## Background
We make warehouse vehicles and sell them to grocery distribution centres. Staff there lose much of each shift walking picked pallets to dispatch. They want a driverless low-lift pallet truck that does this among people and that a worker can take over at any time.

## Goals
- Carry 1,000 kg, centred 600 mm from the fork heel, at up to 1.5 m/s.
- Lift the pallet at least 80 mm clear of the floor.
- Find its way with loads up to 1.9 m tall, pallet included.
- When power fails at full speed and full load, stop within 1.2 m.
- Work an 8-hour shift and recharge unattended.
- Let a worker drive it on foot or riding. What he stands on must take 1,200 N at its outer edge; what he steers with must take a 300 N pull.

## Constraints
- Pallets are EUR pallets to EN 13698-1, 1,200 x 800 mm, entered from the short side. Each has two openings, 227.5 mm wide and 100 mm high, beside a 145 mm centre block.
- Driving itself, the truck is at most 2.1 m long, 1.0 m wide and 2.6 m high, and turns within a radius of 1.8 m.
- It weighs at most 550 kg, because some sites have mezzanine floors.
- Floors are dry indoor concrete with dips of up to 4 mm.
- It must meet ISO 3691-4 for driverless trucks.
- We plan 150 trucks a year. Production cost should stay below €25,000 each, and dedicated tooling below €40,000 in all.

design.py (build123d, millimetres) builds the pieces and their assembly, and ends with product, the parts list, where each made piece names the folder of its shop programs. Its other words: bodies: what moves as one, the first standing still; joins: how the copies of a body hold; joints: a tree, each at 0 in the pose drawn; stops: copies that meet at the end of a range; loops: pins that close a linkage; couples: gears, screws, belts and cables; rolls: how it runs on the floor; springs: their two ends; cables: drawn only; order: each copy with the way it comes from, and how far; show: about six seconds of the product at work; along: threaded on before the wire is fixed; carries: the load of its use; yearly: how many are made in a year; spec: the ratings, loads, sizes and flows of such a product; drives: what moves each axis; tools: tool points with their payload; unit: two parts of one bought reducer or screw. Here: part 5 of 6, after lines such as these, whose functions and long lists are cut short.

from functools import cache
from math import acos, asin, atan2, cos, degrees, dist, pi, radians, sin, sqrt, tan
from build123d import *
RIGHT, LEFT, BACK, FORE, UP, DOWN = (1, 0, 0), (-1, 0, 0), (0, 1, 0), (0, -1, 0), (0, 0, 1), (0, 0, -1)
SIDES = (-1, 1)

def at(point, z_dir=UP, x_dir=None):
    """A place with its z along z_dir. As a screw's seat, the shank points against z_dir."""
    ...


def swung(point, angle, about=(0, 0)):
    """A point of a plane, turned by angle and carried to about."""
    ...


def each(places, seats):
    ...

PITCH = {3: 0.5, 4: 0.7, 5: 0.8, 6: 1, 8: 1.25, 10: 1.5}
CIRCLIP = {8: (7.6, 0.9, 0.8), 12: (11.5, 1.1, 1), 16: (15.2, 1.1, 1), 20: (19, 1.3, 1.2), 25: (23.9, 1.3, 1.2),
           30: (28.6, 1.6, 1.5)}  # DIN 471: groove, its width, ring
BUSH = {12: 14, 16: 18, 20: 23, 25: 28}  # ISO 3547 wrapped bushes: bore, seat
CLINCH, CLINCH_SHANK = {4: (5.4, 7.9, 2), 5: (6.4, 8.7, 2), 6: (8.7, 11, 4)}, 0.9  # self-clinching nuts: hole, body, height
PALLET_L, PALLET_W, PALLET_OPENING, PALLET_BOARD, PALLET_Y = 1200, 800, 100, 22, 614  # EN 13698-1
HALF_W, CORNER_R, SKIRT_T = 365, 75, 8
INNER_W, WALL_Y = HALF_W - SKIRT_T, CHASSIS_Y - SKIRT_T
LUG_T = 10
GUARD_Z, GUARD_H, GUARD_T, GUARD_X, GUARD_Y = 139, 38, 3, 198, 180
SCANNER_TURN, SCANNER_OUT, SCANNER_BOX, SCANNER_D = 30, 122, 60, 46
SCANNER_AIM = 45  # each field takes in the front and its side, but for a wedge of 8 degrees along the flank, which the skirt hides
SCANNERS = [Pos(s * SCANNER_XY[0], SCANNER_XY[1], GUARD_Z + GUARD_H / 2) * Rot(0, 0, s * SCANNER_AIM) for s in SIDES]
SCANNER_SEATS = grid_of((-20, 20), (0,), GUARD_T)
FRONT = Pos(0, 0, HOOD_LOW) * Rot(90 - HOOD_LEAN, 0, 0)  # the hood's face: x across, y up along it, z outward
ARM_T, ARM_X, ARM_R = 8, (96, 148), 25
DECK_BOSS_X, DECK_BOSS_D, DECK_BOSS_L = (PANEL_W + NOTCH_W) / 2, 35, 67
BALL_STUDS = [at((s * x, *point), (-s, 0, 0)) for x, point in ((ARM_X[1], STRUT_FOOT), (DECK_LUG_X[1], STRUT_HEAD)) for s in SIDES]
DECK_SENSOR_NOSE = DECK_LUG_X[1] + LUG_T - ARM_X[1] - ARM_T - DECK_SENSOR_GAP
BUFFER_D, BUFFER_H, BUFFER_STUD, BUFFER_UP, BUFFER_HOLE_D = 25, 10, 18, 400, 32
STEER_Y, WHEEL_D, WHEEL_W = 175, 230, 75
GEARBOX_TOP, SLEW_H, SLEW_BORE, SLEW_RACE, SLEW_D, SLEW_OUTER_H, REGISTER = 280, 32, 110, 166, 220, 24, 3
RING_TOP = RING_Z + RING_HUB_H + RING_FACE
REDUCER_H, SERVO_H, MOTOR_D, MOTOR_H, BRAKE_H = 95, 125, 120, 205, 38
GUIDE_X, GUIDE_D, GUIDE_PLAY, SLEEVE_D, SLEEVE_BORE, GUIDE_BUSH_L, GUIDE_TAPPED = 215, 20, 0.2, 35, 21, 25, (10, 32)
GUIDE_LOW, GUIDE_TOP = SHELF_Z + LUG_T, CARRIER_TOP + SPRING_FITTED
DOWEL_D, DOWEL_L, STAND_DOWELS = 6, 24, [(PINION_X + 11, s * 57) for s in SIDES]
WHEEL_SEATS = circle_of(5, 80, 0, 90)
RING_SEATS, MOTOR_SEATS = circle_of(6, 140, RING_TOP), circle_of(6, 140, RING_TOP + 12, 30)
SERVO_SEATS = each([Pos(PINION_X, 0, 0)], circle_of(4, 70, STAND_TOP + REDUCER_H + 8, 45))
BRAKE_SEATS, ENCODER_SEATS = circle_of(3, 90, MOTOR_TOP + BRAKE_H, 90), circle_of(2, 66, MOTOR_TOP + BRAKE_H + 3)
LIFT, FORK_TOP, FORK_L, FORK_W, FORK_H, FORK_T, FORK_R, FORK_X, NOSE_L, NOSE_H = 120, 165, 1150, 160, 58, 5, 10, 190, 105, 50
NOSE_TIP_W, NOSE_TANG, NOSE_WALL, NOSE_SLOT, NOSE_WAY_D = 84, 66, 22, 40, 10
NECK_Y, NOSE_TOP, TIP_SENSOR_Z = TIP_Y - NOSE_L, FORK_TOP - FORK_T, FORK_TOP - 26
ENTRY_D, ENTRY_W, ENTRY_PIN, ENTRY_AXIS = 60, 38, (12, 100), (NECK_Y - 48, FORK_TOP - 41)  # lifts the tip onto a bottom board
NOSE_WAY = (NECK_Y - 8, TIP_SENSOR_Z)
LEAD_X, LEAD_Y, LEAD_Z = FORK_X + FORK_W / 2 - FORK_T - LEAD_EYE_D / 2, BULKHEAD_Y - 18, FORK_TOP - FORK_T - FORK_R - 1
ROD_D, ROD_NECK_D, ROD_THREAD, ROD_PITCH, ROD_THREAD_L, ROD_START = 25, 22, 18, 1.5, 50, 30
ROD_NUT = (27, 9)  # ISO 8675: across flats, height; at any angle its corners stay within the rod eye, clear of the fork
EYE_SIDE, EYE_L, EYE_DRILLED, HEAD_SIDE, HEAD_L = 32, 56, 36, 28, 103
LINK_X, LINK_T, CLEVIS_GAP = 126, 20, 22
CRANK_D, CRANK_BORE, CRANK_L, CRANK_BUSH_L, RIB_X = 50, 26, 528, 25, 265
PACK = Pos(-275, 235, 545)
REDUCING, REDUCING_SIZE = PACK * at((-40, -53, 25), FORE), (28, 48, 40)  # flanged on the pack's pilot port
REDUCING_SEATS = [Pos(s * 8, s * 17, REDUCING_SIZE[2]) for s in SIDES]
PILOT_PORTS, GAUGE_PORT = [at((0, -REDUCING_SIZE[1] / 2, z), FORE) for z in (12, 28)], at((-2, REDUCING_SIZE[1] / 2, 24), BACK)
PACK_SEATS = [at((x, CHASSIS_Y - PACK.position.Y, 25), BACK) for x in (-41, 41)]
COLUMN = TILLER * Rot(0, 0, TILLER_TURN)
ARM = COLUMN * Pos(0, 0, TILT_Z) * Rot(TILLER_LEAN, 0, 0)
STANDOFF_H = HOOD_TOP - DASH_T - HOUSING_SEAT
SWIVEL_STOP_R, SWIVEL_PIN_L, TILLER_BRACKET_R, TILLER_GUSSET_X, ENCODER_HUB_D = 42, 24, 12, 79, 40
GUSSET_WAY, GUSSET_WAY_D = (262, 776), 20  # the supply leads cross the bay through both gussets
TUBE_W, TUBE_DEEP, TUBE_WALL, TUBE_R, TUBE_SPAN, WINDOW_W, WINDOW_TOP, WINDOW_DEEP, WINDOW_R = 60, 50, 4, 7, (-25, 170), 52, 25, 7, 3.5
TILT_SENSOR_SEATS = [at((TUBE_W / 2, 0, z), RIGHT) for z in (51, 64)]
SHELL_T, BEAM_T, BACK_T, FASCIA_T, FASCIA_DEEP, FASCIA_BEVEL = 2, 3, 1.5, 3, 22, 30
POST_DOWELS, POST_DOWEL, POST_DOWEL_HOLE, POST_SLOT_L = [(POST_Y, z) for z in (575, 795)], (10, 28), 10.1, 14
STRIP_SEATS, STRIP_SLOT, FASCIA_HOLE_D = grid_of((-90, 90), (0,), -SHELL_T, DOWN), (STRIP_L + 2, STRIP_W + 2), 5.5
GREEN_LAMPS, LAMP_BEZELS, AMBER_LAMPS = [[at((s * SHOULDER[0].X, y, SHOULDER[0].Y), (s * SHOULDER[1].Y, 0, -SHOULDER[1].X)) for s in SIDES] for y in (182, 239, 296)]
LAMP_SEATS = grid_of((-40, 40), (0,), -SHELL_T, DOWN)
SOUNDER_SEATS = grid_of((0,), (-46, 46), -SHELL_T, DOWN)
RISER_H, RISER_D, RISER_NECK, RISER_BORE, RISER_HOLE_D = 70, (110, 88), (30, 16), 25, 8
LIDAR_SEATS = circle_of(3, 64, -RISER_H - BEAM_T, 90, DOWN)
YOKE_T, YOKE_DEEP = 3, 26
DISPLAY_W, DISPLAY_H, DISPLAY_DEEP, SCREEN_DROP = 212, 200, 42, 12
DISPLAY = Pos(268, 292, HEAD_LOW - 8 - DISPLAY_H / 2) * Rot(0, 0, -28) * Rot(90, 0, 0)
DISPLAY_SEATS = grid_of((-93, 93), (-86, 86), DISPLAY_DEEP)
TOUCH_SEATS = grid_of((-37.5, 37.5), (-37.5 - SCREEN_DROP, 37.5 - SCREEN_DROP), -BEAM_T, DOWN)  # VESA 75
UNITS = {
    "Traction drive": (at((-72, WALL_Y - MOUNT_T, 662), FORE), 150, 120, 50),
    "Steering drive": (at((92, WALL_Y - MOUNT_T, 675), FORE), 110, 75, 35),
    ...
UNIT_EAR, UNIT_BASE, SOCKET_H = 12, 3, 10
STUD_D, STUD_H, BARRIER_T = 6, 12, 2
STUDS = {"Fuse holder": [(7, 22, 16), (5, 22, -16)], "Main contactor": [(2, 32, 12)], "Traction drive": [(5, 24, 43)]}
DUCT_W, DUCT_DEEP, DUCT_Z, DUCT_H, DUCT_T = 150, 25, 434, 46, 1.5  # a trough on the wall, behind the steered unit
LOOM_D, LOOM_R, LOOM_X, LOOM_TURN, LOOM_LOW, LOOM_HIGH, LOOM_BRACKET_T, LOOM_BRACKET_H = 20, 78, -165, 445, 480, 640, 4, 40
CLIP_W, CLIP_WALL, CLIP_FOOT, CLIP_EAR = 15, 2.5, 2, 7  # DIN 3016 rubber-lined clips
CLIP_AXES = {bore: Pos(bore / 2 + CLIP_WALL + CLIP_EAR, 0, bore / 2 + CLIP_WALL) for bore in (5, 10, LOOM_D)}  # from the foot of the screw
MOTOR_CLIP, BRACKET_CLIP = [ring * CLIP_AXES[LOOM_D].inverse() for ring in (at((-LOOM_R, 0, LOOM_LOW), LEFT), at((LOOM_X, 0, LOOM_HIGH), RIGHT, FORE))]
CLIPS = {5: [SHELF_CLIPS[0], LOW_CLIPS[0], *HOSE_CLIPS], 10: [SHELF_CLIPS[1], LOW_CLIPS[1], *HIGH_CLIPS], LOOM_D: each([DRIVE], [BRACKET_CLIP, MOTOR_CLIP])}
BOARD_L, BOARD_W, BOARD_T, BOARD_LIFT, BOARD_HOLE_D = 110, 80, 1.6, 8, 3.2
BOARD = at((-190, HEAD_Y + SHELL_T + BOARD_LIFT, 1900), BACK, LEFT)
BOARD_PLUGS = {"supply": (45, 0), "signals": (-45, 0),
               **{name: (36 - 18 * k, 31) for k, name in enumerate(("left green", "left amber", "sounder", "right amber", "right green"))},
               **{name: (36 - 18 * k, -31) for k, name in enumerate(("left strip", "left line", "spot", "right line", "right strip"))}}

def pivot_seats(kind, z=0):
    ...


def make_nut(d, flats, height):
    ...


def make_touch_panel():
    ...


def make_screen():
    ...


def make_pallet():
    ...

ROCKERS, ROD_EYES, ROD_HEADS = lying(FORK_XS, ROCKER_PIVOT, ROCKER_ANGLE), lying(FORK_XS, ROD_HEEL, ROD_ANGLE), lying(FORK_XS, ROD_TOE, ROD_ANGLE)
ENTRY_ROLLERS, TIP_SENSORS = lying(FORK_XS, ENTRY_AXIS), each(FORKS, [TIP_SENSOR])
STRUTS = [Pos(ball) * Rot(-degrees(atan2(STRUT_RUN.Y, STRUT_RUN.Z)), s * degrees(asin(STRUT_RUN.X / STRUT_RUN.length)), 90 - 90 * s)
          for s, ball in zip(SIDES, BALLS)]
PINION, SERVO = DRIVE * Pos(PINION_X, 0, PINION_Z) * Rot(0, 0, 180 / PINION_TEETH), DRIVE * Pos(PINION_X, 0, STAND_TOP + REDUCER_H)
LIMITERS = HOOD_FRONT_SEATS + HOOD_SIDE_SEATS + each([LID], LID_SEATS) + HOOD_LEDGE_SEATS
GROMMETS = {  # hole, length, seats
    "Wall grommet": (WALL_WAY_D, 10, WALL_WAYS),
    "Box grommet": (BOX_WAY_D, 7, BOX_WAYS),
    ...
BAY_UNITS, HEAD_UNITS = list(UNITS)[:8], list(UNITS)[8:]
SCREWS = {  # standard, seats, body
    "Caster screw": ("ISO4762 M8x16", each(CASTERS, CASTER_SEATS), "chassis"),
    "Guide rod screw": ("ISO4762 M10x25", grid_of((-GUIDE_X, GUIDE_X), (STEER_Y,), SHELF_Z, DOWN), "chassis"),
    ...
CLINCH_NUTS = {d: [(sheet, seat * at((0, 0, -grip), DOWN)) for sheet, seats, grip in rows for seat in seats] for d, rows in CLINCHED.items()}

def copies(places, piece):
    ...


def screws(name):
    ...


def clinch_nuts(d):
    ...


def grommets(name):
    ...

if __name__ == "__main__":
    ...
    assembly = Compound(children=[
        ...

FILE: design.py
        DISPLAY * make_touch_panel(),  # Touch panel-1
        DISPLAY * make_screen(),  # Screen-1
        *copies(each(each([DISPLAY], DISPLAY_SEATS), [at((0, 0, -DISPLAY_DEEP - BEAM_T), DOWN)]), make_nut(5, 8, 4.7)),  # Bezel nut

        *grommets("Wall grommet"),  # Wall grommet
        *grommets("Box grommet"),  # Box grommet
        *grommets("Gusset grommet"),  # Gusset grommet
        *grommets("Post grommet"),  # Post grommet
        *grommets("Lead grommet"),  # Lead grommet
        *clinch_nuts(4),  # Clinch nut M4
        *clinch_nuts(5),  # Clinch nut M5
        *clinch_nuts(6),  # Clinch nut M6
        *screws("Caster screw"),  # Caster screw
        *screws("Guide rod screw"),  # Guide rod screw
        *screws("Draw bolt"),  # Draw bolt
        *screws("Booster screw"),  # Booster screw
        *screws("Rail keeper screw with thread lock"),  # Rail keeper screw with thread lock
        *screws("Frame keeper screw with thread lock"),  # Frame keeper screw with thread lock
        *screws("Flange screw with nylon patch"),  # Flange screw with nylon patch
        *screws("Set screw with thread lock"),  # Set screw with thread lock
        *screws("Arm screw with nylon patch"),  # Arm screw with nylon patch
        *screws("Post plate screw"),  # Post plate screw
        *screws("Spring bracket screw"),  # Spring bracket screw
        *screws("Bumper bolt with thread lock"),  # Bumper bolt with thread lock
        *screws("Guard bolt with thread lock"),  # Guard bolt with thread lock
        *screws("Corner screw"),  # Corner screw
        *screws("Panel screw"),  # Panel screw
        *screws("Hood screw"),  # Hood screw
        *screws("Tread screw with thread lock"),  # Tread screw with thread lock
        *screws("Dash screw"),  # Dash screw
        *screws("Hub screw"),  # Hub screw
        *screws("Ring screw"),  # Ring screw
        *screws("Lug screw"),  # Lug screw
        *screws("Race screw"),  # Race screw
        *screws("Stand screw"),  # Stand screw
        *screws("Reducer screw"),  # Reducer screw
        *screws("Servo screw"),  # Servo screw
        *screws("Brake screw"),  # Brake screw
        *screws("Encoder screw with nylon patch"),  # Encoder screw with nylon patch
        *screws("Pinion screw with thread lock"),  # Pinion screw with thread lock
        *screws("Tray screw with thread lock"),  # Tray screw with thread lock
        *screws("Side bracket screw with thread lock"),  # Side bracket screw with thread lock
        *screws("Block screw"),  # Block screw
        *screws("Lid screw"),  # Lid screw
        *screws("Pack screw"),  # Pack screw
        *screws("Plate screw"),  # Plate screw
        *screws("Valve screw"),  # Valve screw
        *screws("Harness screw with nylon patch"),  # Harness screw with nylon patch
        *screws("Loop screw with nylon patch"),  # Loop screw with nylon patch
        *screws("Bay unit screw with nylon patch"),  # Bay unit screw with nylon patch
        *screws("Head unit screw with nylon patch"),  # Head unit screw with nylon patch
        *screws("Housing screw"),  # Housing screw
        *screws("Sensor screw"),  # Sensor screw
        *screws("Tiller bracket screw"),  # Tiller bracket screw
        *screws("Grip screw"),  # Grip screw
        *screws("Post screw"),  # Post screw
        *screws("Beam screw with thread lock"),  # Beam screw with thread lock
        *screws("Shell screw"),  # Shell screw
        *screws("Fascia screw"),  # Fascia screw
        *screws("Strip screw"),  # Strip screw
        *screws("Shoulder fixing screw"),  # Shoulder fixing screw
        *screws("Sounder screw"),  # Sounder screw
        *screws("Back screw"),  # Back screw
        *screws("Pedestal screw"),  # Pedestal screw
        *screws("Riser screw"),  # Riser screw
        *screws("Visor screw"),  # Visor screw
        *screws("Yoke screw"),  # Yoke screw
        *screws("Aiming screw"),  # Aiming screw
        *screws("Bezel screw"),  # Bezel screw
        *screws("VESA screw"),  # VESA screw
        *screws("Hanger screw"),  # Hanger screw
        *screws("Board screw"),  # Board screw

        Pos(0, PALLET_Y, FORK_TOP) * make_pallet(),  # Pallet-1
    ])


# ================================================================ the product
GREY, BLACK, ORANGE, DARK = "#55585e paint", "#1d1d1f paint", "#f5820b paint", "#1b1b1d plastic"
S235, S355, DC01, SHAFT_STEEL = "mild steel S235", "structural steel S355", "steel DC01", "hardened shaft steel"
MADE = {
    (S235, GREY): "Skirt, Toe guard, Gap guard, Lead eye, Cover tab, Side tab, Switch tab, Centre panel, Battery box, Battery tray, Contact bracket, Tiller bracket, Tiller gusset, Striker, Spring bracket, Post pad",
    (S355, GREY): "Chassis wall, Caster shelf, Pivot rail, Ram lug, Inner platform lug, Outer platform lug, Fork, Fork nose, Fork pad, Outer rib, Inner rib, Link lug, Ram yoke, Ram beam, Heel plate, Tiller column, Tiller ear, Tiller arm",
    (S355, BLACK): "Crank tube, Crank lever, Crank arm, Upper link, Rocker cheek, Rocker bridge, Drive carrier, Guide sleeve",
    (S355, "zinc steel"): "Rod eye, Push rod, Rod head, Tiller housing",
    (S355, "#46443f paint"): "Bumper rail, Bumper plate",
    (S235, BLACK): "Gear guard, Guard band, Guard roof, Guard floor, Left post, Right post, Post spacer, Post flange, Post gusset, Button plate, Stop plate",
    (S235, ORANGE): "Platform rim, Platform bar, Platform boss, Platform tread",
    ("structural steel S700MC", ORANGE): "Platform arm, Outer platform arm",
    (S235, "zinc steel"): "Pin keeper, Loom bracket",
    (DC01, "zinc steel"): "Cable duct",
    ("free-cutting steel 11SMnPb30", "steel"): "Encoder gear",
    (DC01, ORANGE): "Dash, Platform skin",
    (DC01, BLACK): "Head beam, Head shell, Head bulkhead, Head back, Lidar pedestal, Camera yoke, Spot yoke, Small yoke, Display hanger",
    (SHAFT_STEEL, "steel"): "Link pin, Pivot shaft, Ram pin, Crank shaft, Platform pin, Tilt pin, Gas spring pin, Guide rod",
    ("alloy steel 42CrMo4", "steel"): "Ring gear, Steering pinion, Crank pin, Rocker pin, Rod pin, Roller axle",
    ("spring steel", "blackened steel"): "Drive spring",
    ("aluminium 6061-T6", "aluminium"): "Steering stand, Electrical plate",
    ("aluminium 6061-T6", BLACK): "Lidar riser",
    ("aluminium 5052-H32", "aluminium"): "Data plate",
    ("aluminium 5052-H32", BLACK): "Badge plate, Lamp bezel",
    ("ABS", "#f5820b plastic"): "Hood, Battery lid",
    ("ABS", DARK): "Head fascia",
    ("PA12", "#2c2e33 plastic"): "Display housing",
    ("FR4", "green plastic"): "Lamp board",
}


def spot(place, x=0, y=0, z=0):
    return list((place * Pos(x, y, z)).position)


def way_of(place, way=UP):
    return [round(v, 6) for v in Vector(spot(place, *way)) - place.position]


def tapped(seats, d, start, end):
    return [{"male": False, "d": d, "pitch": PITCH[d], "from": spot(seat, z=-start), "to": spot(seat, z=-end)} for seat in seats]


def thread(male, d, pitch, start, end):
    return [{"male": male, "d": d, "pitch": pitch, "from": [0, 0, start], "to": [0, 0, end]}]


def bought(name, finish, grams, threads=None, material=None, **more):
    material = material or ("steel" if "steel" in finish else "ABS" if "plastic" in finish else "aluminium" if "paint" in finish else finish)
    return {"bought": name, "finish": finish, "material": material, "grams": grams, **({"threads": threads} if threads else {}), **more}


def bush(d, length, grams):
    return bought(f"self-lubricating wrapped bush ISO 3547 {d}x{BUSH[d]}x{length}", "bronze", grams)


def n(name, *numbers):
    """Copies of a piece: n("Fork", 1, 2)."""
    return [f"{name}-{k}" for k in numbers]


def upto(name, last, first=1):
    return n(name, *range(first, last + 1))


def one(names):
    return [f"{name}-1" for name in names.split(", ")]


def screws_of(body):
    return [copy for name, (_, seats, on) in SCREWS.items() if on == body for copy in upto(name, len(seats))]


def nuts_of(sheet):
    return {f"Clinch nut M{d}-{k}": place for d, nuts in CLINCH_NUTS.items() for k, (name, place) in enumerate(nuts, 1) if name == sheet}


def joined(how, first, others):
    """Each of others to first, or to its partner if first is a list too."""
    return [[first if isinstance(first, str) else first[k * len(first) // len(others)], other, how] for k, other in enumerate(others)]


def joint(name, on, moves, place, span=None, kind="hinge", **more):
    return {"name": name, "type": kind, "on": on, "moves": moves, "at": spot(place), "axis": way_of(place), **({"range": span} if span else {}), **more}


def loop(first, second, place):
    return {"between": [first, second], "at": spot(place), "axis": way_of(place)}


def put(names, way=None, travel=0):
    return {"put": [names] if isinstance(names, str) else names, **({"from": list(way), "travel": travel} if way else {})}


def led(names, *moves):
    """Brought in by several straight moves, given from its place outward."""
    return {**put(names), "path": [list(move) for move in moves]}


def fit(name, *numbers, travel=0):
    """Steps that drive the screws of that name, those of one direction together."""
    standard, seats, _ = SCREWS[name]
    ways = {}
    for k in numbers or range(1, len(seats) + 1):
        ways.setdefault(tuple(way_of(seats[k - 1])), []).append(f"{name}-{k}")
    return [put(names, way, travel or int(standard.rpartition("x")[2]) + 2) for way, names in ways.items()]


def push_in(name, seats, *numbers, travel=15):
    return [put(f"{name}-{k}", way_of(seats[k - 1]), travel) for k in numbers]


def line(name, *numbers, travel=40):
    """Steps that line cable ways with the grommets of that name."""
    return push_in(name, GROMMETS[name][2], *numbers, travel=travel)


def clinch(sheet):
    return [put(nut, way_of(place), 4) for nut, place in nuts_of(sheet).items()]


def clip(d, *pins, way=RIGHT):
    """Steps that fit both circlips of those pins."""
    return [put(n(f"Circlip {d}", *[2 * k - (s < 0) for k in pins]), [s * v for v in way], 6) for s in SIDES]


def group(name, *steps):
    return {"group": name, "steps": [one_step for step in steps for one_step in (step if isinstance(step, list) else [step])]}


def against(way):
    return [-v for v in way]


HANDS = ((1, "left"), (2, "right"))
DECK_ARMS = ["Outer platform arm-1", *n("Platform arm", 1, 2), "Outer platform arm-2"]
OUT, ALONG_ARM, ACROSS_ARM, ALONG_ROD, UP_ROCKER = way_of(FRONT), way_of(ARM), way_of(ARM, RIGHT), way_of(ROD_EYES[0], RIGHT), way_of(ROCKERS[0], BACK)
GEARBOX = "helical bevel wheel gearbox 24:1, oil bath, taper roller bearings, lip seal"
TRACTION_MOTOR = "brushless traction motor 48 V 1200 W 3000 rpm with sine-cosine rotor encoder and winding thermistor"
REDUCER = "planetary reducer size 80, 40:1, 110 N m"
STEERING_MOTOR = "brushless servo motor 48 V 400 W 3000 rpm with absolute encoder"
DRIVE_INPUTS = "CAN, two-channel safe torque off, key input that feeds its logic and precharges its capacitors through 47 ohm"
SLEW = "sealed four-point slewing bearing 110 x 220 x 32"
RAM = "hydraulic cylinder, bore 50, rod 35, stroke 120, 160 bar, with hose burst valve"
BOOSTER = "hydraulic plunger cylinder, bore 16, stroke 30, 160 bar, with stop ring and hardened thrust end"
STEERING_ENCODER = "two-channel multi-turn absolute safety encoder 24 V, shaft 10"
BATTERY_PACK = "LiFePO4 battery 51.2 V 100 Ah with BMS protection, thermistor, CAN, 100 A main fuse, pull-out plug, and a charge port with 60 A fuse and relay"
TILLER_BEARING = "deep groove ball bearing 6006-2RS 30x55x13"
CASTER = "swivel caster 100 x 40, polyurethane, 350 kg"
TILLER_HEAD = "tiller head 24 V CAN with throttle, horn key and belly switch, socket 61 x 51 with four steel screw sleeves"
SCANNER = "safety laser scanner 270 degrees 24 V 4 W"
CHARGING_PLATE = "charging contact plate 60 V 60 A with pilot contacts"
SLAM_LATCH = "flush slam latch with its return spring"
TILLER_ENCODER = "two-channel hollow-shaft absolute safety encoder 24 V with slit clamp collar, bore 30 with a flat"
NAVIGATION_LIDAR, DEPTH_CAMERA = "3D navigation lidar 360 degrees 24 V 12 W", "stereo depth camera USB 5 V 3 W"
SPOT_LAMP, PROJECTOR, TOUCH_PANEL = "blue LED spot lamp 24 V 8 W", "blue LED line projector 24 V 8 W", "touch panel 7 inch 24 V 6 W"

PLANNED = {"Push rod": {"threads": thread(True, ROD_THREAD, ROD_PITCH, 0, ROD_THREAD_L - 4)},
           "Rod eye": {"threads": [{"male": False, "d": ROD_THREAD, "pitch": ROD_PITCH, "from": [EYE_L, 0, 0], "to": [EYE_L - EYE_DRILLED + 3, 0, 0]}]}}
BOUGHT = {
    **{name: {"bought": standard} for name, (standard, _, _) in SCREWS.items()},
    **{name: {"bought": SCREWS[name][0], "finish": "zinc steel"}
        for name in ("Post screw", "Shell screw", "Bezel screw", "Side bracket screw with thread lock", "Block screw", "Aiming screw", "Visor screw",
                     "Post plate screw", "Tread screw with thread lock")},
    **{f"Circlip {d}": bought(f"circlip DIN 471 {d}x{sizes[2]}", "blackened steel", round(d * d / 400, 1), material="spring steel")
        for d, sizes in CIRCLIP.items()},
    "Platform bush": bush(20, LINK_T, 15), "Link bush": bush(20, LINK_T, 15), "Fork bush": bush(20, LUG_T, 8), "Guide bush": bush(20, GUIDE_BUSH_L, 19),
    "Crank bush": bush(25, CRANK_BUSH_L, 24), "Rod bush": bush(16, CRANK_BUSH_L, 10),
    "Tilt bush": bought("flanged bronze bush 12x14x12.5", "bronze", 8),
    "Roll pin": bought("slotted roll pin ISO 8752 5x28", "blackened steel", 3),
    "Support washer": bought("support washer DIN 988 20x28x2", "steel", 5),
    "Pinion washer": bought("shaft end washer 5.3x22x2", "zinc steel", 6),
    "Pinion key": bought("parallel key DIN 6885 B 5x5x18", "steel", 4),
    "Steering stop pin": bought("slotted roll pin ISO 8752 10x30", "blackened steel", 12),
        "Swivel stop pin": bought("slotted roll pin ISO 8752 10x24", "blackened steel", 9), "Ear pin": {"bought": "ISO2338 8x45"},
    "Roller bearing inner": {"bought": "BEARING 6204"}, "Roller bearing outer": {"bought": "BEARING 6204"},
    "Tiller bearing inner": bought(TILLER_BEARING, "steel", 45), "Tiller bearing outer": bought(TILLER_BEARING, "steel", 70),
    "Stand dowel": {"bought": f"ISO2338 {DOWEL_D}x{DOWEL_L}"}, "Tread standoff": {"bought": "STANDOFF M4x24"},
    "Ball stud": bought("ball stud DIN 71803, ball 10, M8", "zinc steel", 12, thread(True, 8, PITCH[8], 0, -ARM_T)),
    "Platform gas spring": bought("gas spring 6/15, stroke 80, 350 N, extension oil-damped to 30 mm/s over its last 20, with ball sockets", BLACK, 150,
        material="steel"),
    "Platform buffer": bought("rubber-metal stop buffer 25 x 10, 70 Shore A, with steel stud M6 x 18", "black rubber", 15,
        thread(True, 6, PITCH[6], 0, -BUFFER_STUD), "rubber NR"),
    "Port cap": bought("blanking grommet 38", "black rubber", 4, material="rubber EPDM"),
    "Platform mat": bought("ribbed anti-slip rubber matting 5 thick, oil-proof, R11, cut to size", "black rubber", 800, material="rubber NBR"),
    "Button nut": bought("panel nut M16 x 1", "zinc steel", 4, thread(False, 16, 1, 0, 4)),
    "Board standoff": {"bought": "STANDOFF M3x10"}, **{f"Clinch nut M{d}": {"bought": f"CLINCH M{d}"} for d in CLINCH},
    "Dash standoff": bought("hexagon pillar M6 x 20, male and female", "zinc steel", 12,
        thread(True, 6, 1, 0, -8) + thread(False, 6, 1, STANDOFF_H, STANDOFF_H - 12)),
    "Cover sleeve": bought("knurled flanged compression limiter 7x9x4.2", "zinc steel", 2),
    "Post washer": {"bought": "ISO7089 M8", "finish": "zinc steel"}, "Post dowel": {"bought": "ISO2338 {}x{}".format(*POST_DOWEL)},
    "Bezel nut": {"bought": "ISO4032 M5"},
    **{name: bought(f"cable grommet {hole} x {length}", "black rubber", round(hole * (length + 4) / 130), material="rubber EPDM")
        for name, (hole, length, _) in GROMMETS.items()},
    "Fascia spacer": bought("spacer sleeve 4.3x8x19", "aluminium", 2),
    **{f"Cable clip {bore}": bought(f"rubber-lined cable clip DIN 3016 {bore} x {CLIP_W}", "zinc steel", 6 + bore // 2) for bore in CLIPS},
    "Rod lock nut": bought("thin lock nut M18 x 1.5", "zinc steel", 29, thread(False, ROD_THREAD, ROD_PITCH, 0, ROD_NUT[1])),
    "Panel nut": bought("panel nut M22 x 1", "zinc steel", 9, thread(False, 22, 1, 0, 5)),
    "Antenna nut": bought("panel nut M12 x 1", "zinc steel", 4, thread(False, 12, 1, 0, 4)),
    "Post cap": bought("ribbed tube plug 100 x 40", DARK, 18, material="HDPE"),
    "Caster plate": bought(CASTER, "zinc steel", 600), "Caster fork": bought(CASTER, "zinc steel", 650),
        "Caster wheel": bought(CASTER, "#8a3b22 plastic", 1100, material="cast iron"),
    "Drive wheel": bought("drive wheel 230 x 75, polyurethane on cast iron", "#8a3b22 plastic", 7500, material="cast iron"),
    "Load roller": bought("load roller 85 x 100, polyurethane on steel", "#8a3b22 plastic", 1500, material="steel"),
    "Entry roller": bought("pallet truck entry roller 60 x 38, nylon, plain bore 12", "#e6e2d6 plastic", 110, material="PA6"),
    "Entry roller pin": {"bought": "ISO2338 {}x{}".format(*ENTRY_PIN)},

    "Gearbox case": bought(GEARBOX, "#3c4046 paint", 10500, tapped(RING_SEATS, 8, RING_TOP - GEARBOX_TOP, RING_TOP - GEARBOX_TOP + 15), "cast iron"),
    "Gearbox output": bought(GEARBOX, "steel", 2500, tapped(WHEEL_SEATS, 10, 12, 25)),
    "Gearbox layshaft": bought(GEARBOX, "steel", 1050), "Gearbox input": bought(GEARBOX, "steel", 140),
    "Traction motor": bought(TRACTION_MOTOR, BLACK, 8000, tapped(BRAKE_SEATS, 5, BRAKE_H, BRAKE_H + 12) + tapped([MOTOR_CLIP], 6, 0, 12), "steel"),
        "Traction rotor": bought(TRACTION_MOTOR, "steel", 4200),
    "Brake": bought("spring-applied brake 9 N m in two stages of 4 and 5 N m, both on without current, 24 V 25 W", "zinc steel", 2000,
        tapped(ENCODER_SEATS, 4, 3, 12)),
    "Traction encoder": bought("two-channel safety encoder 24 V", DARK, 120),
    "Steering encoder": bought(STEERING_ENCODER, "aluminium", 130), "Steering encoder shaft": bought(STEERING_ENCODER, "steel", 45),
    "Booster cylinder": bought(BOOSTER, "blackened steel", 260, thread(False, 8, PITCH[8], GUIDE_TOP, GUIDE_TOP - 11)),
    "Booster plunger": bought(BOOSTER, "steel", 125),
    "Steering bearing outer": bought(SLEW, "steel", 2800), "Steering bearing inner": bought(SLEW, "steel", 2800),
    "Reducer case": bought(REDUCER, "aluminium", 1500, tapped(SERVO_SEATS, 5, 8, 20)),
    "Reducer output": bought(REDUCER, "steel", 700, thread(False, 5, 0.8, 0.5, 16)), "Reducer input": bought(REDUCER, "steel", 90),
    "Steering motor": bought(STEERING_MOTOR, BLACK, 950), "Steering rotor": bought(STEERING_MOTOR, "steel", 500),
    "Lift cylinder": bought(RAM, BLACK, 2900, material="steel"), "Piston rod": bought(RAM, "chrome", 2100, material="steel"),
    "Power pack": bought("hydraulic power pack 48 V 840 W, 1 cc gear pump, 0.7 l tank, check valve, 80 bar relief valve, 24 V lowering valve and start contactor", "aluminium", 8500,
        tapped(PACK_SEATS, 10, SKIRT_T, 28) + tapped(each([PACK.inverse() * REDUCING], REDUCING_SEATS), 4, REDUCING_SIZE[2], REDUCING_SIZE[2] + 12)),
    "Reducing valve": bought("three-way seated pressure reducing and relieving valve, set to 28 bar, in a flanged body", "zinc steel", 400,
        [{"male": False, "d": 10, "pitch": 1, "from": spot(GAUGE_PORT), "to": spot(GAUGE_PORT, z=-9)}]),
    "Pressure switch": bought("two-channel pressure switch 6 bar, proof to 300 bar, M10 x 1, 24 V", "steel", 70, thread(True, 10, 1, 0, -8)),
    "Battery": bought(BATTERY_PACK, "#26323f paint", 45000, material="steel"), "Battery plug": bought(BATTERY_PACK, DARK, 150),
    "Charging block": bought(CHARGING_PLATE, DARK, 500), "Charging contact": bought(CHARGING_PLATE, "#d8d0b0 paint", 70, material="brass"),
        "Pilot contact": bought(CHARGING_PLATE, "#d8d0b0 paint", 15, material="brass"),
    "Traction drive": bought(f"motor controller 48 V 100 A, rotor encoder and thermistor inputs, {DRIVE_INPUTS}", "aluminium", 1300),
    "Steering drive": bought(f"servo controller 48 V 30 A, {DRIVE_INPUTS}", "aluminium", 450),
    "Safety controller": bought("two-channel safety controller 24 V 6 W with torque-off, brake, valve and contactor outputs", "#e8c21a plastic", 500),
    "Main contactor": bought("contactor 48 V 150 A with mirror contact, coil 24 V with suppressor", DARK, 430),
    "Fuse holder": bought("fuse holder 80 V with 80 A traction, 40 A pump, 25 A steering and 10 A key fuses, seven plus and five minus studs M6", DARK, 480),
    "DC converter": bought("DC converter 48 V to 24 V 12 A", "aluminium", 450),
    "IO module": bought("CAN input and output module 24 V 3 W", "#8d9299 plastic", 300),
    "Brake buffer": bought("capacitor buffer 24 V, 3 A for 2 s, with decoupling diode and ready contact", "aluminium", 250),
    "Computer": bought("fanless navigation computer with inertial sensor 24 V 35 W", "aluminium", 2000),
    "Ethernet switch": bought("Ethernet switch, 8 ports, 24 V 4 W", "#2f4f7f paint", 300),
    "Wireless client": bought("Wi-Fi client 24 V 5 W with external antennas", "#8d9299 paint", 250),
    "Lift sensor": bought("inductive proximity sensor M12, 8 mm range, 24 V", "steel", 35, thread(True, 12, 1, 0, -28)),
    "Platform sensor": bought("two-channel inductive safety sensor M12, 4 mm range, 24 V", "steel", 30, thread(True, 12, 1, 0, -DECK_SENSOR_NOSE)),
    "Tilt sensor": bought("two-channel inductive safety sensor, block type, flush, on within 2 mm, surely off beyond 4.5 mm, 24 V", "steel", 20, tapped(TILT_SENSOR_SEATS, 4, TUBE_WALL, 12)),
    "Key switch": bought("key switch 22, off, automatic and manual, 60 V 10 A, with two mode contacts", DARK, 70, thread(True, 22, 1, 0, -14)),
    "Photoelectric sensor": bought("photoelectric sensor M18 24 V", "steel", 60, thread(True, 18, 1, 0, -4)),
    "Tip sensor": bought("photoelectric sensor M12 24 V", "steel", 30, thread(True, 12, 1, 0, 3 - NOSE_WALL)),
    "Safety scanner": bought(SCANNER, "#c9ccd2 paint", 220, tapped(SCANNER_SEATS, 4, GUARD_T, 12)), "Scanner window": bought(SCANNER, "#0c0c0e plastic", 50),
    "Navigation lidar": bought(NAVIGATION_LIDAR, "aluminium", 900, tapped(LIDAR_SEATS, 6, RISER_H + BEAM_T, RISER_H + BEAM_T + 12)),
        "Lidar window": bought(NAVIGATION_LIDAR, "#0c0c0e plastic", 150),
    "Depth camera": bought(DEPTH_CAMERA, "aluminium", 280, tapped(pivot_seats("camera"), 5, YOKE_T, 14)),
        "Camera window": bought(DEPTH_CAMERA, "#0c0c0e plastic", 10),
    "Floor camera": bought("floor camera USB 5 V 2 W", "#77798a paint", 120, tapped(pivot_seats("small"), 5, YOKE_T, 14)),
    "Spot lamp": bought(SPOT_LAMP, BLACK, 380, tapped(pivot_seats("spot"), 5, YOKE_T, 14)), "Spot lens": bought(SPOT_LAMP, "#3a35ff plastic", 15),
    "Line projector": bought(PROJECTOR, BLACK, 170, tapped(pivot_seats("small"), 5, YOKE_T, 14)), "Projector lens": bought(PROJECTOR, "#3a35ff plastic", 12),
    "Light strip": bought("white LED light bar 24 V 4 W", "#fff3d2 plastic", 90, tapped(STRIP_SEATS, 4, SHELL_T, 12)),
    "Green lamp": bought("green LED signal lamp 24 V 3 W", "#22e070 plastic", 110, tapped(LAMP_SEATS, 4, SHELL_T, 12)),
    "Amber lamp": bought("amber LED signal lamp 24 V 3 W", "#8a6428 plastic", 110, tapped(LAMP_SEATS, 4, SHELL_T, 12)),
    "Sounder": bought("warning sounder 24 V 3 W", DARK, 150, tapped(SOUNDER_SEATS, 4, SHELL_T, 12)),
    "Antenna": bought("stud-mount Wi-Fi antenna", DARK, 45, thread(True, 12, 1, 0, -14)),
    "Push button": bought("metal push button 16, 24 V", "steel", 20, thread(True, 16, 1, 0, -14)),
    "Emergency stop button": bought("emergency stop button 22, two break contacts, 24 V", "#d81e1e plastic", 50, thread(True, 22, 1, 0, -14)),
    "Touch panel": bought(TOUCH_PANEL, "#14161c plastic", 600, tapped(TOUCH_SEATS, 4, BEAM_T, 12)), "Screen": bought(TOUCH_PANEL, "#eef3ff plastic", 50),
    "Latch body": bought(SLAM_LATCH, DARK, 30), "Latch slide": bought(SLAM_LATCH, DARK, 20),
    "Tiller head": bought(TILLER_HEAD, "#232327 plastic", 1300), "Throttle paddle": bought(TILLER_HEAD, "#f0c41e plastic", 40),
    "Horn key": bought(TILLER_HEAD, "#f0c41e plastic", 15), "Belly pad": bought(TILLER_HEAD, "#b81f3c plastic", 60),
    "Tiller encoder": bought(TILLER_ENCODER, DARK, 70), "Tiller encoder hub": bought(TILLER_ENCODER, "steel", 30),
    "Tiller boot": bought("rubber bellows 104 to 66", "black rubber", 160, material="rubber EPDM"),
    "Gas spring": bought("gas spring 6/15, stroke 30, 400 N", BLACK, 105, material="steel"),
    "Pallet": bought("EUR pallet 1200 x 800", "pine", 24000, prop=True),
}


def wire(d, colour, *route, r=None):
    """A cable along straight runs with bends of radius r, or four diameters. A name in the route is the body that carries the points after it;
    at the word "loop" the cable hangs free, from the point before it to a point on the chassis after it."""
    if "loop" in route:
        moving, fixed = wire(d, colour, *route[:route.index("loop")]), wire(d, colour, *route[route.index("loop") + 1:])
        return {**moving, "through": moving["through"] + fixed["through"]}
    body, stations = "chassis", []
    for item in route:
        if isinstance(item, str):
            body = item
        else:
            stations.append((body, Vector(item)))
    runs = [b[1] - a[1] for a, b in zip(stations, stations[1:])]
    through = [(*stations[0], runs[0])]
    for (body, corner), before, after in zip(stations[1:], runs, runs[1:]):
        back = min((r or 4 * d) * tan(radians(before.get_angle(after)) / 2), before.length * (0.95 if before is runs[0] else 0.49),
            after.length * (0.95 if after is runs[-1] else 0.49))
        through += [(body, corner - before.normalized() * back, before), (body, corner + after.normalized() * back, after)][back < 0.5:]
    through.append((*stations[-1], runs[-1]))
    return {"d": d, "finish": f"{colour} plastic", "through": [[body, list(point), list(way.normalized())] for body, point, way in through]}


def out_of(name, x, reach=30):
    """From a control unit's socket straight out."""
    place, _, h, deep = UNITS[name]
    return [spot(place, x, 15 - h / 2, deep + SOCKET_H + z) for z in (0, reach)]


def into(name, x, reach=30):
    return out_of(name, x, reach)[::-1]


def lane(y, *points):
    """(x, z) points in the plane y before the bay's control units."""
    return [(x, y, z) for x, z in points]


def plug(name, x, y, *points, row=0):
    """Along the plane y to a control unit, and straight into its socket; row 1 is the upper one, -1 the lower."""
    place, _, h, deep = UNITS[name]
    end = spot(place, x, 15 - h / 2 + 5 * row, deep + SOCKET_H)
    return [*lane(y, *points, (end[0], end[2])), end]


def stud(name, way, y, row=0):
    """From the plane y straight onto a power stud, counted from the right."""
    (place, _, _, deep), (count, pitch, up) = UNITS[name], STUDS[name][row]
    end = spot(place, pitch * ((count - 1) / 2 - way), up, deep + STUD_H)
    return [(end[0], y, end[2]), end]


def fused(row, way, y, x):
    """From the fuse holder's plus (0) or minus (1) row out to the plane y, and along it to x."""
    turn, start = stud("Fuse holder", way, y, row)
    return [start, turn, (x, y, turn[2])]


def under(name, x, y, z):
    """From the height z straight up into the socket under a unit."""
    place, _, h, _ = UNITS[name]
    return [(x, y, z), (x, y, place.position.Z - h / 2 - SOCKET_H)]


def safety(strip, way, y, z):
    """Along x at y and z, then forward and into one of the 14 staggered ways of the safety controller's lower (-1) or upper (1) strip."""
    place, _, h, deep = UNITS["Safety controller"]
    x, face, high = spot(place, 8 * (way - 6.5), strip * (h / 2 - 15) + 5 * (-1) ** way, deep + SOCKET_H)
    front = min(y, face - 22)
    return [(x, y, z), *[(x, front, z)] * (y > front), (x, front, high), (x, face, high)]


def ducted(column, tier):
    """(y, z) of a lead in the duct: three columns from the front, seven tiers from the floor."""
    return WALL_Y - DUCT_DEEP + 4.5 + 6.5 * column, DUCT_Z + 7 + 6 * tier


def beside_pack(x, y, z, column, tier):
    """From the height z down between power pack and contactor, and into the duct's left end."""
    way = ducted(column, tier)
    return [(x, y, z), (x, y, DUCT_Z + 100), (x, *way), (-DUCT_W, *way)]


def gussets(dy, dz, x):
    """From the left through both of the tiller's gussets, and on to x."""
    return [(end, GUSSET_WAY[0] + dy, GUSSET_WAY[1] + dz) for end in (-TILLER_GUSSET_X - 22, x)]


def clipped(place, bore, along, dx=0, dz=0):
    """Through a cable clip, in the direction along."""
    middle = Vector(spot(place * CLIP_AXES[bore], dx, 0, dz))
    return [tuple(middle + Vector(along) * s * (CLIP_W + 5)) for s in SIDES]


def looped(d, colour, angle, start, end):
    """One of the steered unit's leads, which lie in a ring in both clips; at angle 0 it lies inside the loop."""
    inward, y = swung((LOOM_D / 2 - 3.7, 0), angle, (0, STEER_Y))
    near, far = -LOOM_R - inward, LOOM_X + inward
    return wire(d, colour, "steered unit", *start, (near, y, LOOM_LOW + CLIP_W), (near, y, LOOM_TURN), "loop", (far, y, LOOM_TURN), (far, y, end[0][2]), *end)


def off_scanner(s):
    way = SCANNERS[s > 0] * Rot(0, 0, s * (SCANNER_TURN - SCANNER_AIM))
    return [spot(way, 0, y, -10) for y in (31, 105)]


def off_board(plug, reach):
    return [spot(BOARD, *BOARD_PLUGS[plug], z) for z in (BOARD_T, reach)]


def along_fork(s):
    """From a tip sensor through the nose's cross hole and the fork's eyes into the battery box."""
    return [spot(TIP_SENSORS[s > 0], z=30), (s * FORK_X, *NOSE_WAY), (s * (LEAD_X + 3), *NOSE_WAY), (s * (LEAD_X + 3), ENTRY_AXIS[0], TIP_SENSOR_Z),
            *[(s * x, y, LEAD_Z) for x, y in ((LEAD_X, NECK_Y - NOSE_TANG - 12), (LEAD_X, 670), (232, 625), (232, LEAD_Y))]]


def lift_leg(k, hand):
    """Steps that build one fork, its push rod and its rocker with the roller."""
    pair = (2 * k - 1, 2 * k)
    return [
        group(f"{hand} fork", put(f"Fork-{k}"), put([f"Fork nose-{k}", *n("Fork pad", *pair), *upto("Lead eye", 4 * k, 4 * k - 3)], DOWN, 100)),
        group(f"{hand} rod", put(f"Push rod-{k}"), put(f"Rod head-{k}", ALONG_ROD, 40), put(f"Rod lock nut-{k}", against(ALONG_ROD), 60),
            put(f"Rod eye-{k}", against(ALONG_ROD), 60),
              put(n("Rod bush", k, 2 * k + 1), LEFT, 60), put(f"Rod bush-{2 * k + 2}", RIGHT, 60)),
        group(f"{hand} roller", put(f"Load roller-{k}"), [put([f"Roller bearing outer-{j}", f"Roller bearing inner-{j}"], way, 30)
            for j, way in zip(pair, (LEFT, RIGHT))]),
        group(f"{hand} rocker", put(f"Rocker bridge-{k}"), [put(f"Rocker cheek-{j}", way, 30) for j, way in zip(pair, (LEFT, RIGHT))],
              put(f"@{hand} roller", BACK, 120), put(n("Support washer", *pair), BACK, 100), put(f"Roller axle-{k}", RIGHT, 140),
                  put(f"Roll pin-{k}", UP_ROCKER, 60),
              put(f"@{hand} rod", UP, 100), put(f"Rod pin-{k}", RIGHT, 140), put(f"Roll pin-{k + 2}", UP_ROCKER, 60)),
    ]


ORDER = group(
    "truck",
    # chassis weldment; the wall's pivots are reamed in line while both ends of their axes are still open
    group("wall", put("Chassis wall-1"), put(upto("Pivot rail", 4) + n("Ram lug", 1, 2) + n("Switch tab", 1, 2), BACK, 100)),
    put("Skirt-1"), put("@wall", BACK, 100), put(n("Caster shelf", 1, 2), DOWN, 120), put(n("Toe guard", 1, 2) + upto("Gap guard", 4), BACK, 100),
    put(n("Inner platform lug", 1, 2) + n("Outer platform lug", 1, 2), UP, 800), put("Post pad-1", LEFT, 50), put("Post pad-2", RIGHT, 50),
        put(n("Cover tab", 1, 2, 7, 8), UP, 600), put(n("Side tab", 1, 2), FORE, 250),
    line("Wall grommet", 1, 2, 3), line("Post grommet", 1, 2, 3, 4), put("Centre panel-1", FORE, 80), fit("Panel screw"),
    [put([f"Caster plate-{k}", f"Caster fork-{k}", f"Caster wheel-{k}"], DOWN, 150) for k in (1, 2)], fit("Caster screw", travel=130),
    push_in("Ball stud", BALL_STUDS, 3, 4), put(n("Platform sensor", 1, 2), RIGHT, 20),
    put(["Cable clip 5-1", "Cable clip 10-1"], UP, 40), put(upto("Cable clip 5", 4, 2) + upto("Cable clip 10", 4, 2), FORE, 40),
        fit("Harness screw with nylon patch", *range(1, 9)),
    # drive module
    group("steering gear", put(one("Reducer case, Reducer output, Reducer input")), put("Pinion key-1", way_of(PINION, RIGHT), 60),
        put("Steering pinion-1", DOWN, 40), put("Pinion washer-1", DOWN, 20), fit("Pinion screw with thread lock"),
          put("Steering stand-1", DOWN, 80), fit("Reducer screw"), put(one("Steering motor, Steering rotor"), UP, 60), fit("Servo screw")),
    group("drive module", put("Drive carrier-1"), put(n("Guide sleeve", 1, 2), UP, 200), put("Gear guard-1", FORE, 60),
        put(n("Guide bush", 1, 3), DOWN, 40), put(n("Guide bush", 2, 4), UP, 40),
          put(one("Steering bearing outer, Steering bearing inner"), DOWN, 200), fit("Race screw"), put("Ring gear-1", UP, 150),
              put(n("Steering stop pin", 1, 2), UP, 100),
          put(one("Gearbox case, Gearbox input, Gearbox layshaft, Gearbox output"), DOWN, 200), fit("Ring screw"),
              led("Drive wheel-1", (60, 0, 0), (0, 0, -250)), fit("Hub screw", travel=90),
          put(one("Traction motor, Traction rotor"), UP, 200), fit("Lug screw", travel=260), put("Brake-1", UP, 80), fit("Brake screw"),
              put("Traction encoder-1", UP, 40), fit("Encoder screw with nylon patch"), put("Cable clip 20-2", LEFT, 40), fit("Loop screw with nylon patch"),
          put(n("Stand dowel", 1, 2), UP, 60), put("@steering gear", UP, 320), fit("Stand screw"),
          put(one("Steering encoder, Steering encoder shaft"), DOWN, 100), fit("Flange screw with nylon patch"), put("Encoder gear-1", UP, 60),
              fit("Set screw with thread lock")),
    [group(f"{hand} bracket", put(f"Spring bracket-{k}"), put([f"Booster cylinder-{k}", f"Booster plunger-{k}"], DOWN, 40), fit("Booster screw", k))
        for k, hand in HANDS],
    # The rods go in through their bushes, and find their own places in the shelves' clearance holes before they are tightened.
    put("@drive module", UP, 900), put(n("Guide rod", 1, 2), UP, 800), fit("Guide rod screw"), put(n("Drive spring", 1, 2), UP, 600),
        [put(f"@{hand} bracket", UP, 600) for _, hand in HANDS], fit("Draw bolt"), fit("Spring bracket screw"),
    group("pack", put("Power pack-1"), put("Reducing valve-1", FORE, 40), fit("Valve screw"), put("Pressure switch-1", UP, 20)),
    put("@pack", UP, 450), fit("Pack screw"), put("Cable duct-1", UP, 450), fit("Harness screw with nylon patch", 12, 13),
    group("electrics", put("Electrical plate-1"), put([f"{name}-1" for name in BAY_UNITS if name != "Fuse holder"], FORE, 80),
        fit("Bay unit screw with nylon patch", *range(1, 9), *range(11, 17)), put("Loom bracket-1", FORE, 80), fit("Harness screw with nylon patch", 10, 11),
        put("Cable clip 20-1", RIGHT, 20), fit("Harness screw with nylon patch", 9)),
    put("@electrics", UP, 400), fit("Plate screw"), put("Fuse holder-1", FORE, 320), fit("Bay unit screw with nylon patch", 9, 10),
    [group(f"{hand} link", put(f"Upper link-{k}"), put(n("Link bush", k + 2, k + 4), RIGHT, 30)) for k, hand in HANDS],
    put("@left link", BACK, 100), put("@right link", BACK, 100), put("Link pin-1", LEFT, 60), put("Link pin-2", RIGHT, 60), clip(20, 1, 2),
    put(one("Lift cylinder, Piston rod"), BACK, 250), put(n("Lift sensor", 1, 2), LEFT, 30), put("Link pin-3", RIGHT, 60), clip(20, 3),
    # fork frame
    *[lift_leg(k, hand) for k, hand in HANDS],
    group("crank", put("Crank tube-1"), [put(copy, way, 200) for way,
        row in ((LEFT, ("Crank lever-1", "Crank arm-2", "Crank arm-1")), (RIGHT, ("Crank lever-2", "Crank arm-3", "Crank arm-4"))) for copy in row],
          put("Crank bush-1", LEFT, 40), put("Crank bush-2", RIGHT, 40)),
    # The inner frame is welded and reamed in line from both sides; the box is then stitched round it, with bars in the bores.
    group("inner frame", put("Battery tray-1"), put(n("Outer rib", 1, 2) + n("Inner rib", 1, 2) + n("Link lug", 1, 2) + upto("Lead eye", 11, 9), DOWN, 40),
        put(n("Ram yoke", 1, 2), FORE, 320), put("Heel plate-1", DOWN, 40), put(["Ram beam-1", *n("Cover tab", 5, 6)], UP, 60)),
    group("fork frame", put("Battery box-1"), put("@inner frame", FORE, 320),
          put("@left fork", BACK, 50), put("@right fork", BACK, 50),
              [led(f"Fork bush-{k}", (30 * (-1) ** k, 0, 0), (0, 0, -100)) for k in (1, 2, 3, 4)], put("Photoelectric sensor-1", FORE, 20),
              [led(f"Tip sensor-{k}", (0, -22, 0), (0, 0, -80)) for k in (1, 2)], put(n("Entry roller", 1, 2), DOWN, 80),
              put("Entry roller pin-1", LEFT, 140), put("Entry roller pin-2", RIGHT, 140),
              line("Lead grommet", 8, 9, 10),
          [led(f"@{hand} rocker", (0, 95, 0), (0, 0, -250)) for _, hand in HANDS], put("Rocker pin-1", LEFT, 180), put("Rocker pin-2", RIGHT, 180),
              clip(20, 6, 7),
          put("@crank", FORE, 300), led("Link bush-1", (30, 0, 0), (0, -100, 0)), led("Link bush-2", (-30, 0, 0), (0, -100, 0)),
              put("Crank shaft-1", RIGHT, 680), clip(25, 1),
          led("Crank pin-1", (130, 0, 0), (0, -300, 0)), led("Crank pin-2", (-130, 0, 0), (0, -300, 0)), clip(16, 1, 2)),
    group("lever shaft", put("Pivot shaft-1"), put("Pin keeper-1", RIGHT, 20), fit("Rail keeper screw with thread lock", 1)),
    group("link shaft", put("Pivot shaft-2"), put("Pin keeper-2", RIGHT, 20), fit("Frame keeper screw with thread lock", 1)),
    group("ram pin", put("Ram pin-1"), put("Pin keeper-3", RIGHT, 20), fit("Frame keeper screw with thread lock", 3)),
    put("@fork frame", BACK, 300), [put(name, RIGHT, 560) for name in ("@lever shaft", "@link shaft", "@ram pin")],
        fit("Rail keeper screw with thread lock", 2, travel=400), fit("Frame keeper screw with thread lock", 2, 4, travel=400),
        put(upto("Port cap", 4), RIGHT, 20),
    line("Box grommet", 1, 2, 3), group("contacts", put("Contact bracket-1"), clinch("Contact bracket")), put("@contacts", LEFT, 60),
        fit("Side bracket screw with thread lock"), put(["Charging block-1", *n("Charging contact", 1, 2), *n("Pilot contact", 1, 2)], LEFT, 60),
        fit("Block screw"), put("Data plate-1", LEFT, 80),
    led(one("Battery, Battery plug"), (0, 4, 0), (0, 0, 350)), fit("Tray screw with thread lock"), put("Battery lid-1", UP, 100), push_in("Cover sleeve", LIMITERS, 5, 6), fit("Lid screw"),
    # tiller
    group("column", put("Tiller column-1"), put(n("Tiller ear", 1, 2), UP, 40), put("Tilt bush-1", against(ACROSS_ARM), 30),
        put("Tilt bush-2", ACROSS_ARM, 30), put("Swivel stop pin-3", way_of(COLUMN, BACK), 30)),
    group("tiller base", put("Tiller bracket-1"), put(["Striker-1", *n("Tiller gusset", 1, 2)], DOWN, 100), put("Side tab-3", OUT, 60),
        put("Platform buffer-1", OUT, 60), put("Tiller housing-1", UP, 100), fit("Housing screw"), put(n("Swivel stop pin", 1, 2), UP, 30),
          put(one("Tiller bearing outer, Tiller bearing inner"), DOWN, 200), put(["Tiller bearing outer-2", "Tiller bearing inner-2"], UP, 40),
              put("@column", UP, 140), put("Circlip 30-1", DOWN, 20),
          put(one("Tiller encoder, Tiller encoder hub"), DOWN, 200), fit("Sensor screw"), put(n("Dash standoff", 1, 2), UP, 30),
          line("Gusset grommet", 1, 2)),
    put("@tiller base", UP, 320), fit("Tiller bracket screw"),
    group("dash", put("Dash-1"), put(one("Emergency stop button, Key switch"), UP, 50), put(n("Panel nut", 1, 2), DOWN, 70)),
        put("@dash", UP, 280), fit("Dash screw"),
    # bumper and scanners
    group("bumper", put("Bumper plate-1"), put("Bumper rail-1", UP, 60)), put("@bumper", FORE, 300), fit("Bumper bolt with thread lock"),
    [group(f"{hand} guard", put(f"Guard band-{k}"), put(f"Guard roof-{k}", UP, 20), put(f"Guard floor-{k}", DOWN, 20),
        put([f"Safety scanner-{k}", f"Scanner window-{k}"], DOWN, 80), fit("Corner screw", 2 * k - 1, 2 * k)) for k, hand in HANDS],
    put("@left guard", (-1, -1, 0), 200), put("@right guard", (1, -1, 0), 200), fit("Guard bolt with thread lock"), line("Lead grommet", 1, 2, travel=15),
    # posts and head
    group("left post", put("Left post-1"), put("Post flange-1", UP, 20), put("Post gusset-1", FORE, 60), put(upto("Post spacer", 4), RIGHT, 50),
        put("Post cap-1", DOWN, 30)),
    group("right post", put("Right post-1"), put("Post flange-2", UP, 20), put("Post gusset-2", FORE, 60), put(upto("Post spacer", 8, 5), LEFT, 50),
        put("Post cap-2", DOWN, 30)),
    put(n("Post dowel", 1, 2), LEFT, 40), put("@left post", LEFT, 100), put(upto("Post washer", 4), LEFT, 20),
    put(n("Post dowel", 3, 4), RIGHT, 40), put("@right post", RIGHT, 100), put(upto("Post washer", 8, 5), RIGHT, 20), fit("Post screw"),
    [group(f"button {k}", put(f"Button plate-{k}"), put(f"Push button-{k}", FORE, 40), put(f"Button nut-{k}", BACK, 40)) for k in (1, 2, 3)],
    group("post stop", put("Stop plate-1"), put("Emergency stop button-2", RIGHT, 40), put("Panel nut-3", LEFT, 40)),
    [put(f"@button {k}", FORE, 60) for k in (1, 2, 3)], put("@post stop", RIGHT, 60), fit("Post plate screw"),
    group("display", put("Display hanger-1"), clinch("Display hanger"), put(one("Touch panel, Screen"), way_of(DISPLAY), 60), fit("VESA screw"),
        put("Display housing-1", way_of(DISPLAY), 60), fit("Bezel screw"),
          put(upto("Bezel nut", 4), way_of(DISPLAY, DOWN), 15)),
    group("beam", put("Head beam-1"), clinch("Head beam"), line("Lead grommet", 3, 4, 5, 6), put(upto("Small yoke", 3), DOWN, 30),
        fit("Yoke screw", *range(3, 9)), put("Floor camera-1", DOWN, 100),
          [put([f"Line projector-{k}", f"Projector lens-{k}"], DOWN, 100) for k in (1, 2)], fit("Aiming screw", *range(3, 9)),
          put("Spot yoke-1", DOWN, 100), fit("Yoke screw", 1, 2), put(one("Spot lamp, Spot lens"), DOWN, 100), fit("Aiming screw", 1, 2)),
    led("@beam", (0, 10, 0), (0, 0, 200)), fit("Beam screw with thread lock"), put("@display", DOWN, 120), fit("Hanger screw"), line("Lead grommet", 7),
    group("lidar", put("Lidar pedestal-1"), clinch("Lidar pedestal"), put("Lidar riser-1", UP, 30),
        put(one("Navigation lidar, Lidar window"), UP, 30), fit("Riser screw"), line("Post grommet", 5), put("Camera yoke-1", DOWN, 100),
        fit("Visor screw", 1, 2),
          put(one("Depth camera, Camera window"), FORE, 80), fit("Visor screw", 3, 4)),
    group("head", put("Head shell-1"), put("Head bulkhead-1", FORE, 30), put(n("Cover tab", 3, 4), BACK, 30),
        put(upto("Board standoff", 4), FORE, 30), clinch("Head bulkhead"),
          put("@lidar", UP, 100), fit("Pedestal screw"), [put([f"Green lamp-{k}", f"Amber lamp-{k}"], way_of(GREEN_LAMPS[k - 1]), 60)
              for k in (1, 2)], fit("Shoulder fixing screw"), push_in("Lamp bezel", LAMP_BEZELS, 1, 2, travel=40),
          put(n("Antenna", 1, 2), UP, 30), put(n("Antenna nut", 1, 2), DOWN, 380), led("Sounder-1", (20, 0, 0), (0, 200, 0)), fit("Sounder screw"),
              put(n("Light strip", 1, 2), FORE, 40), fit("Strip screw"),
          put(upto("Fascia spacer", 4), FORE, 40), put("Head fascia-1", FORE, 60), fit("Fascia screw"), put("Badge plate-1", FORE, 20),
          put([f"{name}-1" for name in HEAD_UNITS] + ["Lamp board-1"], BACK, 260), fit("Head unit screw with nylon patch"), fit("Board screw")),
    put("@head", UP, 100), fit("Shell screw"), put("Head back-1", BACK, 60), fit("Back screw"),
    # covers, tiller arm and platform
    put("Hood-1", FORE, 320), push_in("Cover sleeve", LIMITERS, 1, 2, 3, 4, 7, 8), fit("Hood screw"), put("Tiller boot-1", UP, 220),
    group("arm", put("Tiller arm-1"), put("Tilt sensor-1", against(ALONG_ARM), 100), fit("Arm screw with nylon patch")),
    put("Gas spring-1", ALONG_ARM, 60), put("Ear pin-1", ACROSS_ARM, 60), put("@arm", ALONG_ARM, 180),
    put(one("Tilt pin, Gas spring pin"), ACROSS_ARM, 80), clip(12, 1, way=ACROSS_ARM), clip(8, 1, way=ACROSS_ARM),
    put(one("Tiller head, Horn key, Belly pad") + n("Throttle paddle", 1, 2), ALONG_ARM, 60), fit("Grip screw"),
    group("tread", put("Platform tread-1"), put(upto("Tread standoff", 8), against(OUT), 30), put("Platform mat-1", against(OUT), 30)),
    group("platform", put("Platform bar-1"), put(DECK_ARMS, against(OUT), 60), put("Platform rim-1", OUT, 60),
        put("Platform boss-1", LEFT, 100), put("Platform boss-2", RIGHT, 100),
          put("Platform skin-1", OUT, 30), [led(f"Platform bush-{k}", (30 * (-1) ** k, 0, 0), (0, 0, -60)) for k in (1, 2, 3, 4)],
          put(one("Latch body, Latch slide"), against(OUT), 40), put("@tread", against(OUT), 80), fit("Tread screw with thread lock"),
          push_in("Ball stud", BALL_STUDS, 1, 2)),
    led("@platform", (0, 0, 7), (0, -29, 0), (0, -26, 33), (0, -200, 0)), led("Platform pin-1", (DECK_BOSS_X, 0, 0), (0, 0, -220)),
        led("Platform pin-2", (-DECK_BOSS_X, 0, 0), (0, 0, -220)), clip(20, 4, 5),
    [led(f"Platform gas spring-{k}", way_of(strut, (-14, 0, 0)), (0, 0, -400)) for k, strut in enumerate(STRUTS, 1)],
    put("Pallet-1", BACK, 1300),
)["steps"]

product = {
    "name": "Autonomous low-lift pallet truck robot",
    "yearly": 150,
    "pieces": {**{name: {"folder": name.lower().replace(" ", "_"), "material": material, "finish": finish, **PLANNED.get(name, {})}
        for (material, finish), names in MADE.items() for name in names.split(", ")}, **BOUGHT},
    "bodies": {
        "chassis": ["Skirt-1"],
        "carrier": one("Drive carrier, Gear guard, Steering bearing outer, Steering stand, Reducer case, Steering motor, Steering encoder")
            + n("Guide sleeve", 1, 2) + upto("Guide bush", 4) + n("Stand dowel", 1, 2) + n("Booster plunger", 1, 2) + screws_of("carrier"),
        "encoder gear": one("Steering encoder shaft, Encoder gear") + screws_of("encoder gear"),
        "steered unit": one("Gearbox case, Steering bearing inner, Ring gear, Traction motor, Brake, Traction encoder") + n("Steering stop pin", 1, 2)
            + ["Cable clip 20-2"] + screws_of("steered unit"),
        "drive wheel": one("Drive wheel, Gearbox output") + screws_of("drive wheel"),
        "layshaft": one("Gearbox layshaft"),
        "traction rotor": one("Traction rotor, Gearbox input"),
        "pinion": one("Reducer output, Steering pinion, Pinion key, Pinion washer") + screws_of("pinion"),
        "steering rotor": one("Steering rotor, Reducer input"),
        "fork frame": one("Battery box, Battery tray, Battery lid, Battery, Battery plug, Data plate, Contact bracket, Charging block, Crank shaft, Ram beam, Heel plate")
        + [copy for name in ("Charging contact", "Pilot contact", "Fork", "Fork nose", "Outer rib", "Inner rib", "Link lug", "Ram yoke", "Circlip 25")
            for copy in n(name, 1, 2)]
        + upto("Fork pad", 4) + upto("Fork bush", 4) + one("Photoelectric sensor") + n("Tip sensor", 1, 2) + n("Entry roller pin", 1, 2)
            + n("Cover tab", 5, 6) + n("Cover sleeve", 5, 6)
            + upto("Box grommet", 3) + upto("Lead grommet", 10, 8) + upto("Lead eye", 11)
        + ["Pivot shaft-2", "Ram pin-1"] + n("Pin keeper", 2, 3) + upto("Port cap", 4) + screws_of("fork frame") + list(nuts_of("Contact bracket")),
        "crank": ["Crank tube-1", *[copy for name in ("Crank lever", "Crank bush", "Link bush", "Crank pin") for copy in n(name, 1, 2)],
            *upto("Crank arm", 4), *upto("Circlip 16", 4)],
        "cylinder": one("Lift cylinder"),
        "piston": one("Piston rod"),
        **{f"{hand} {body}": names for k, hand in HANDS for body, names in {
            "link": [f"Upper link-{k}", *n("Link bush", k + 2, k + 4)],
            "rod": [f"Push rod-{k}", f"Rod eye-{k}", f"Rod lock nut-{k}", f"Rod head-{k}", *n("Rod bush", k, 2 * k + 1, 2 * k + 2)],
            "rocker": [f"Rocker bridge-{k}", f"Rocker pin-{k}", f"Rod pin-{k}", f"Roller axle-{k}", *n("Roll pin", k, k + 2), *n("Circlip 20", 2 * k + 9, 2 * k + 10),
                       *[copy for name in ("Rocker cheek", "Roller bearing inner", "Support washer") for copy in n(name, 2 * k - 1, 2 * k)]],
            "roller": [f"Load roller-{k}", *n("Roller bearing outer", 2 * k - 1, 2 * k)],
            "entry roller": [f"Entry roller-{k}"],
            "caster fork": [f"Caster fork-{k}"],
            "caster wheel": [f"Caster wheel-{k}"]}.items()},
        "platform": one("Platform rim, Platform bar, Platform skin, Platform tread, Platform mat, Latch body") + DECK_ARMS + n("Platform boss", 1, 2)
            + upto("Platform bush", 4) + upto("Tread standoff", 8) + n("Ball stud", 1, 2) + screws_of("platform"),
        "latch": one("Latch slide"),
        "column": one("Tiller column, Gas spring, Ear pin, Tiller encoder hub") + n("Tiller ear", 1, 2) + n("Tilt bush", 1, 2)
            + n("Tiller bearing inner", 1, 2) + ["Swivel stop pin-3", "Circlip 30-1"],
        "tiller": one("Tiller arm, Tiller head, Horn key, Belly pad, Tilt pin, Gas spring pin, Tilt sensor") + n("Throttle paddle", 1, 2) + n("Circlip 12", 1, 2)
            + n("Circlip 8", 1, 2) + screws_of("tiller"),
        "load": one("Pallet"),
    },
    "joins": [
        # MAG fillet welds
        *joined("weld", "Skirt-1", ["Chassis wall-1", *[copy for name in ("Caster shelf", "Inner platform lug", "Outer platform lug", "Post pad",
            "Cover tab", "Side tab", "Gap guard") for copy in n(name, 1, 2)]]),
        *joined("weld", "Chassis wall-1", upto("Pivot rail", 4) + n("Gap guard", 3, 4)
            + [copy for name in ("Caster shelf", "Ram lug", "Toe guard", "Switch tab") for copy in n(name, 1, 2)]),
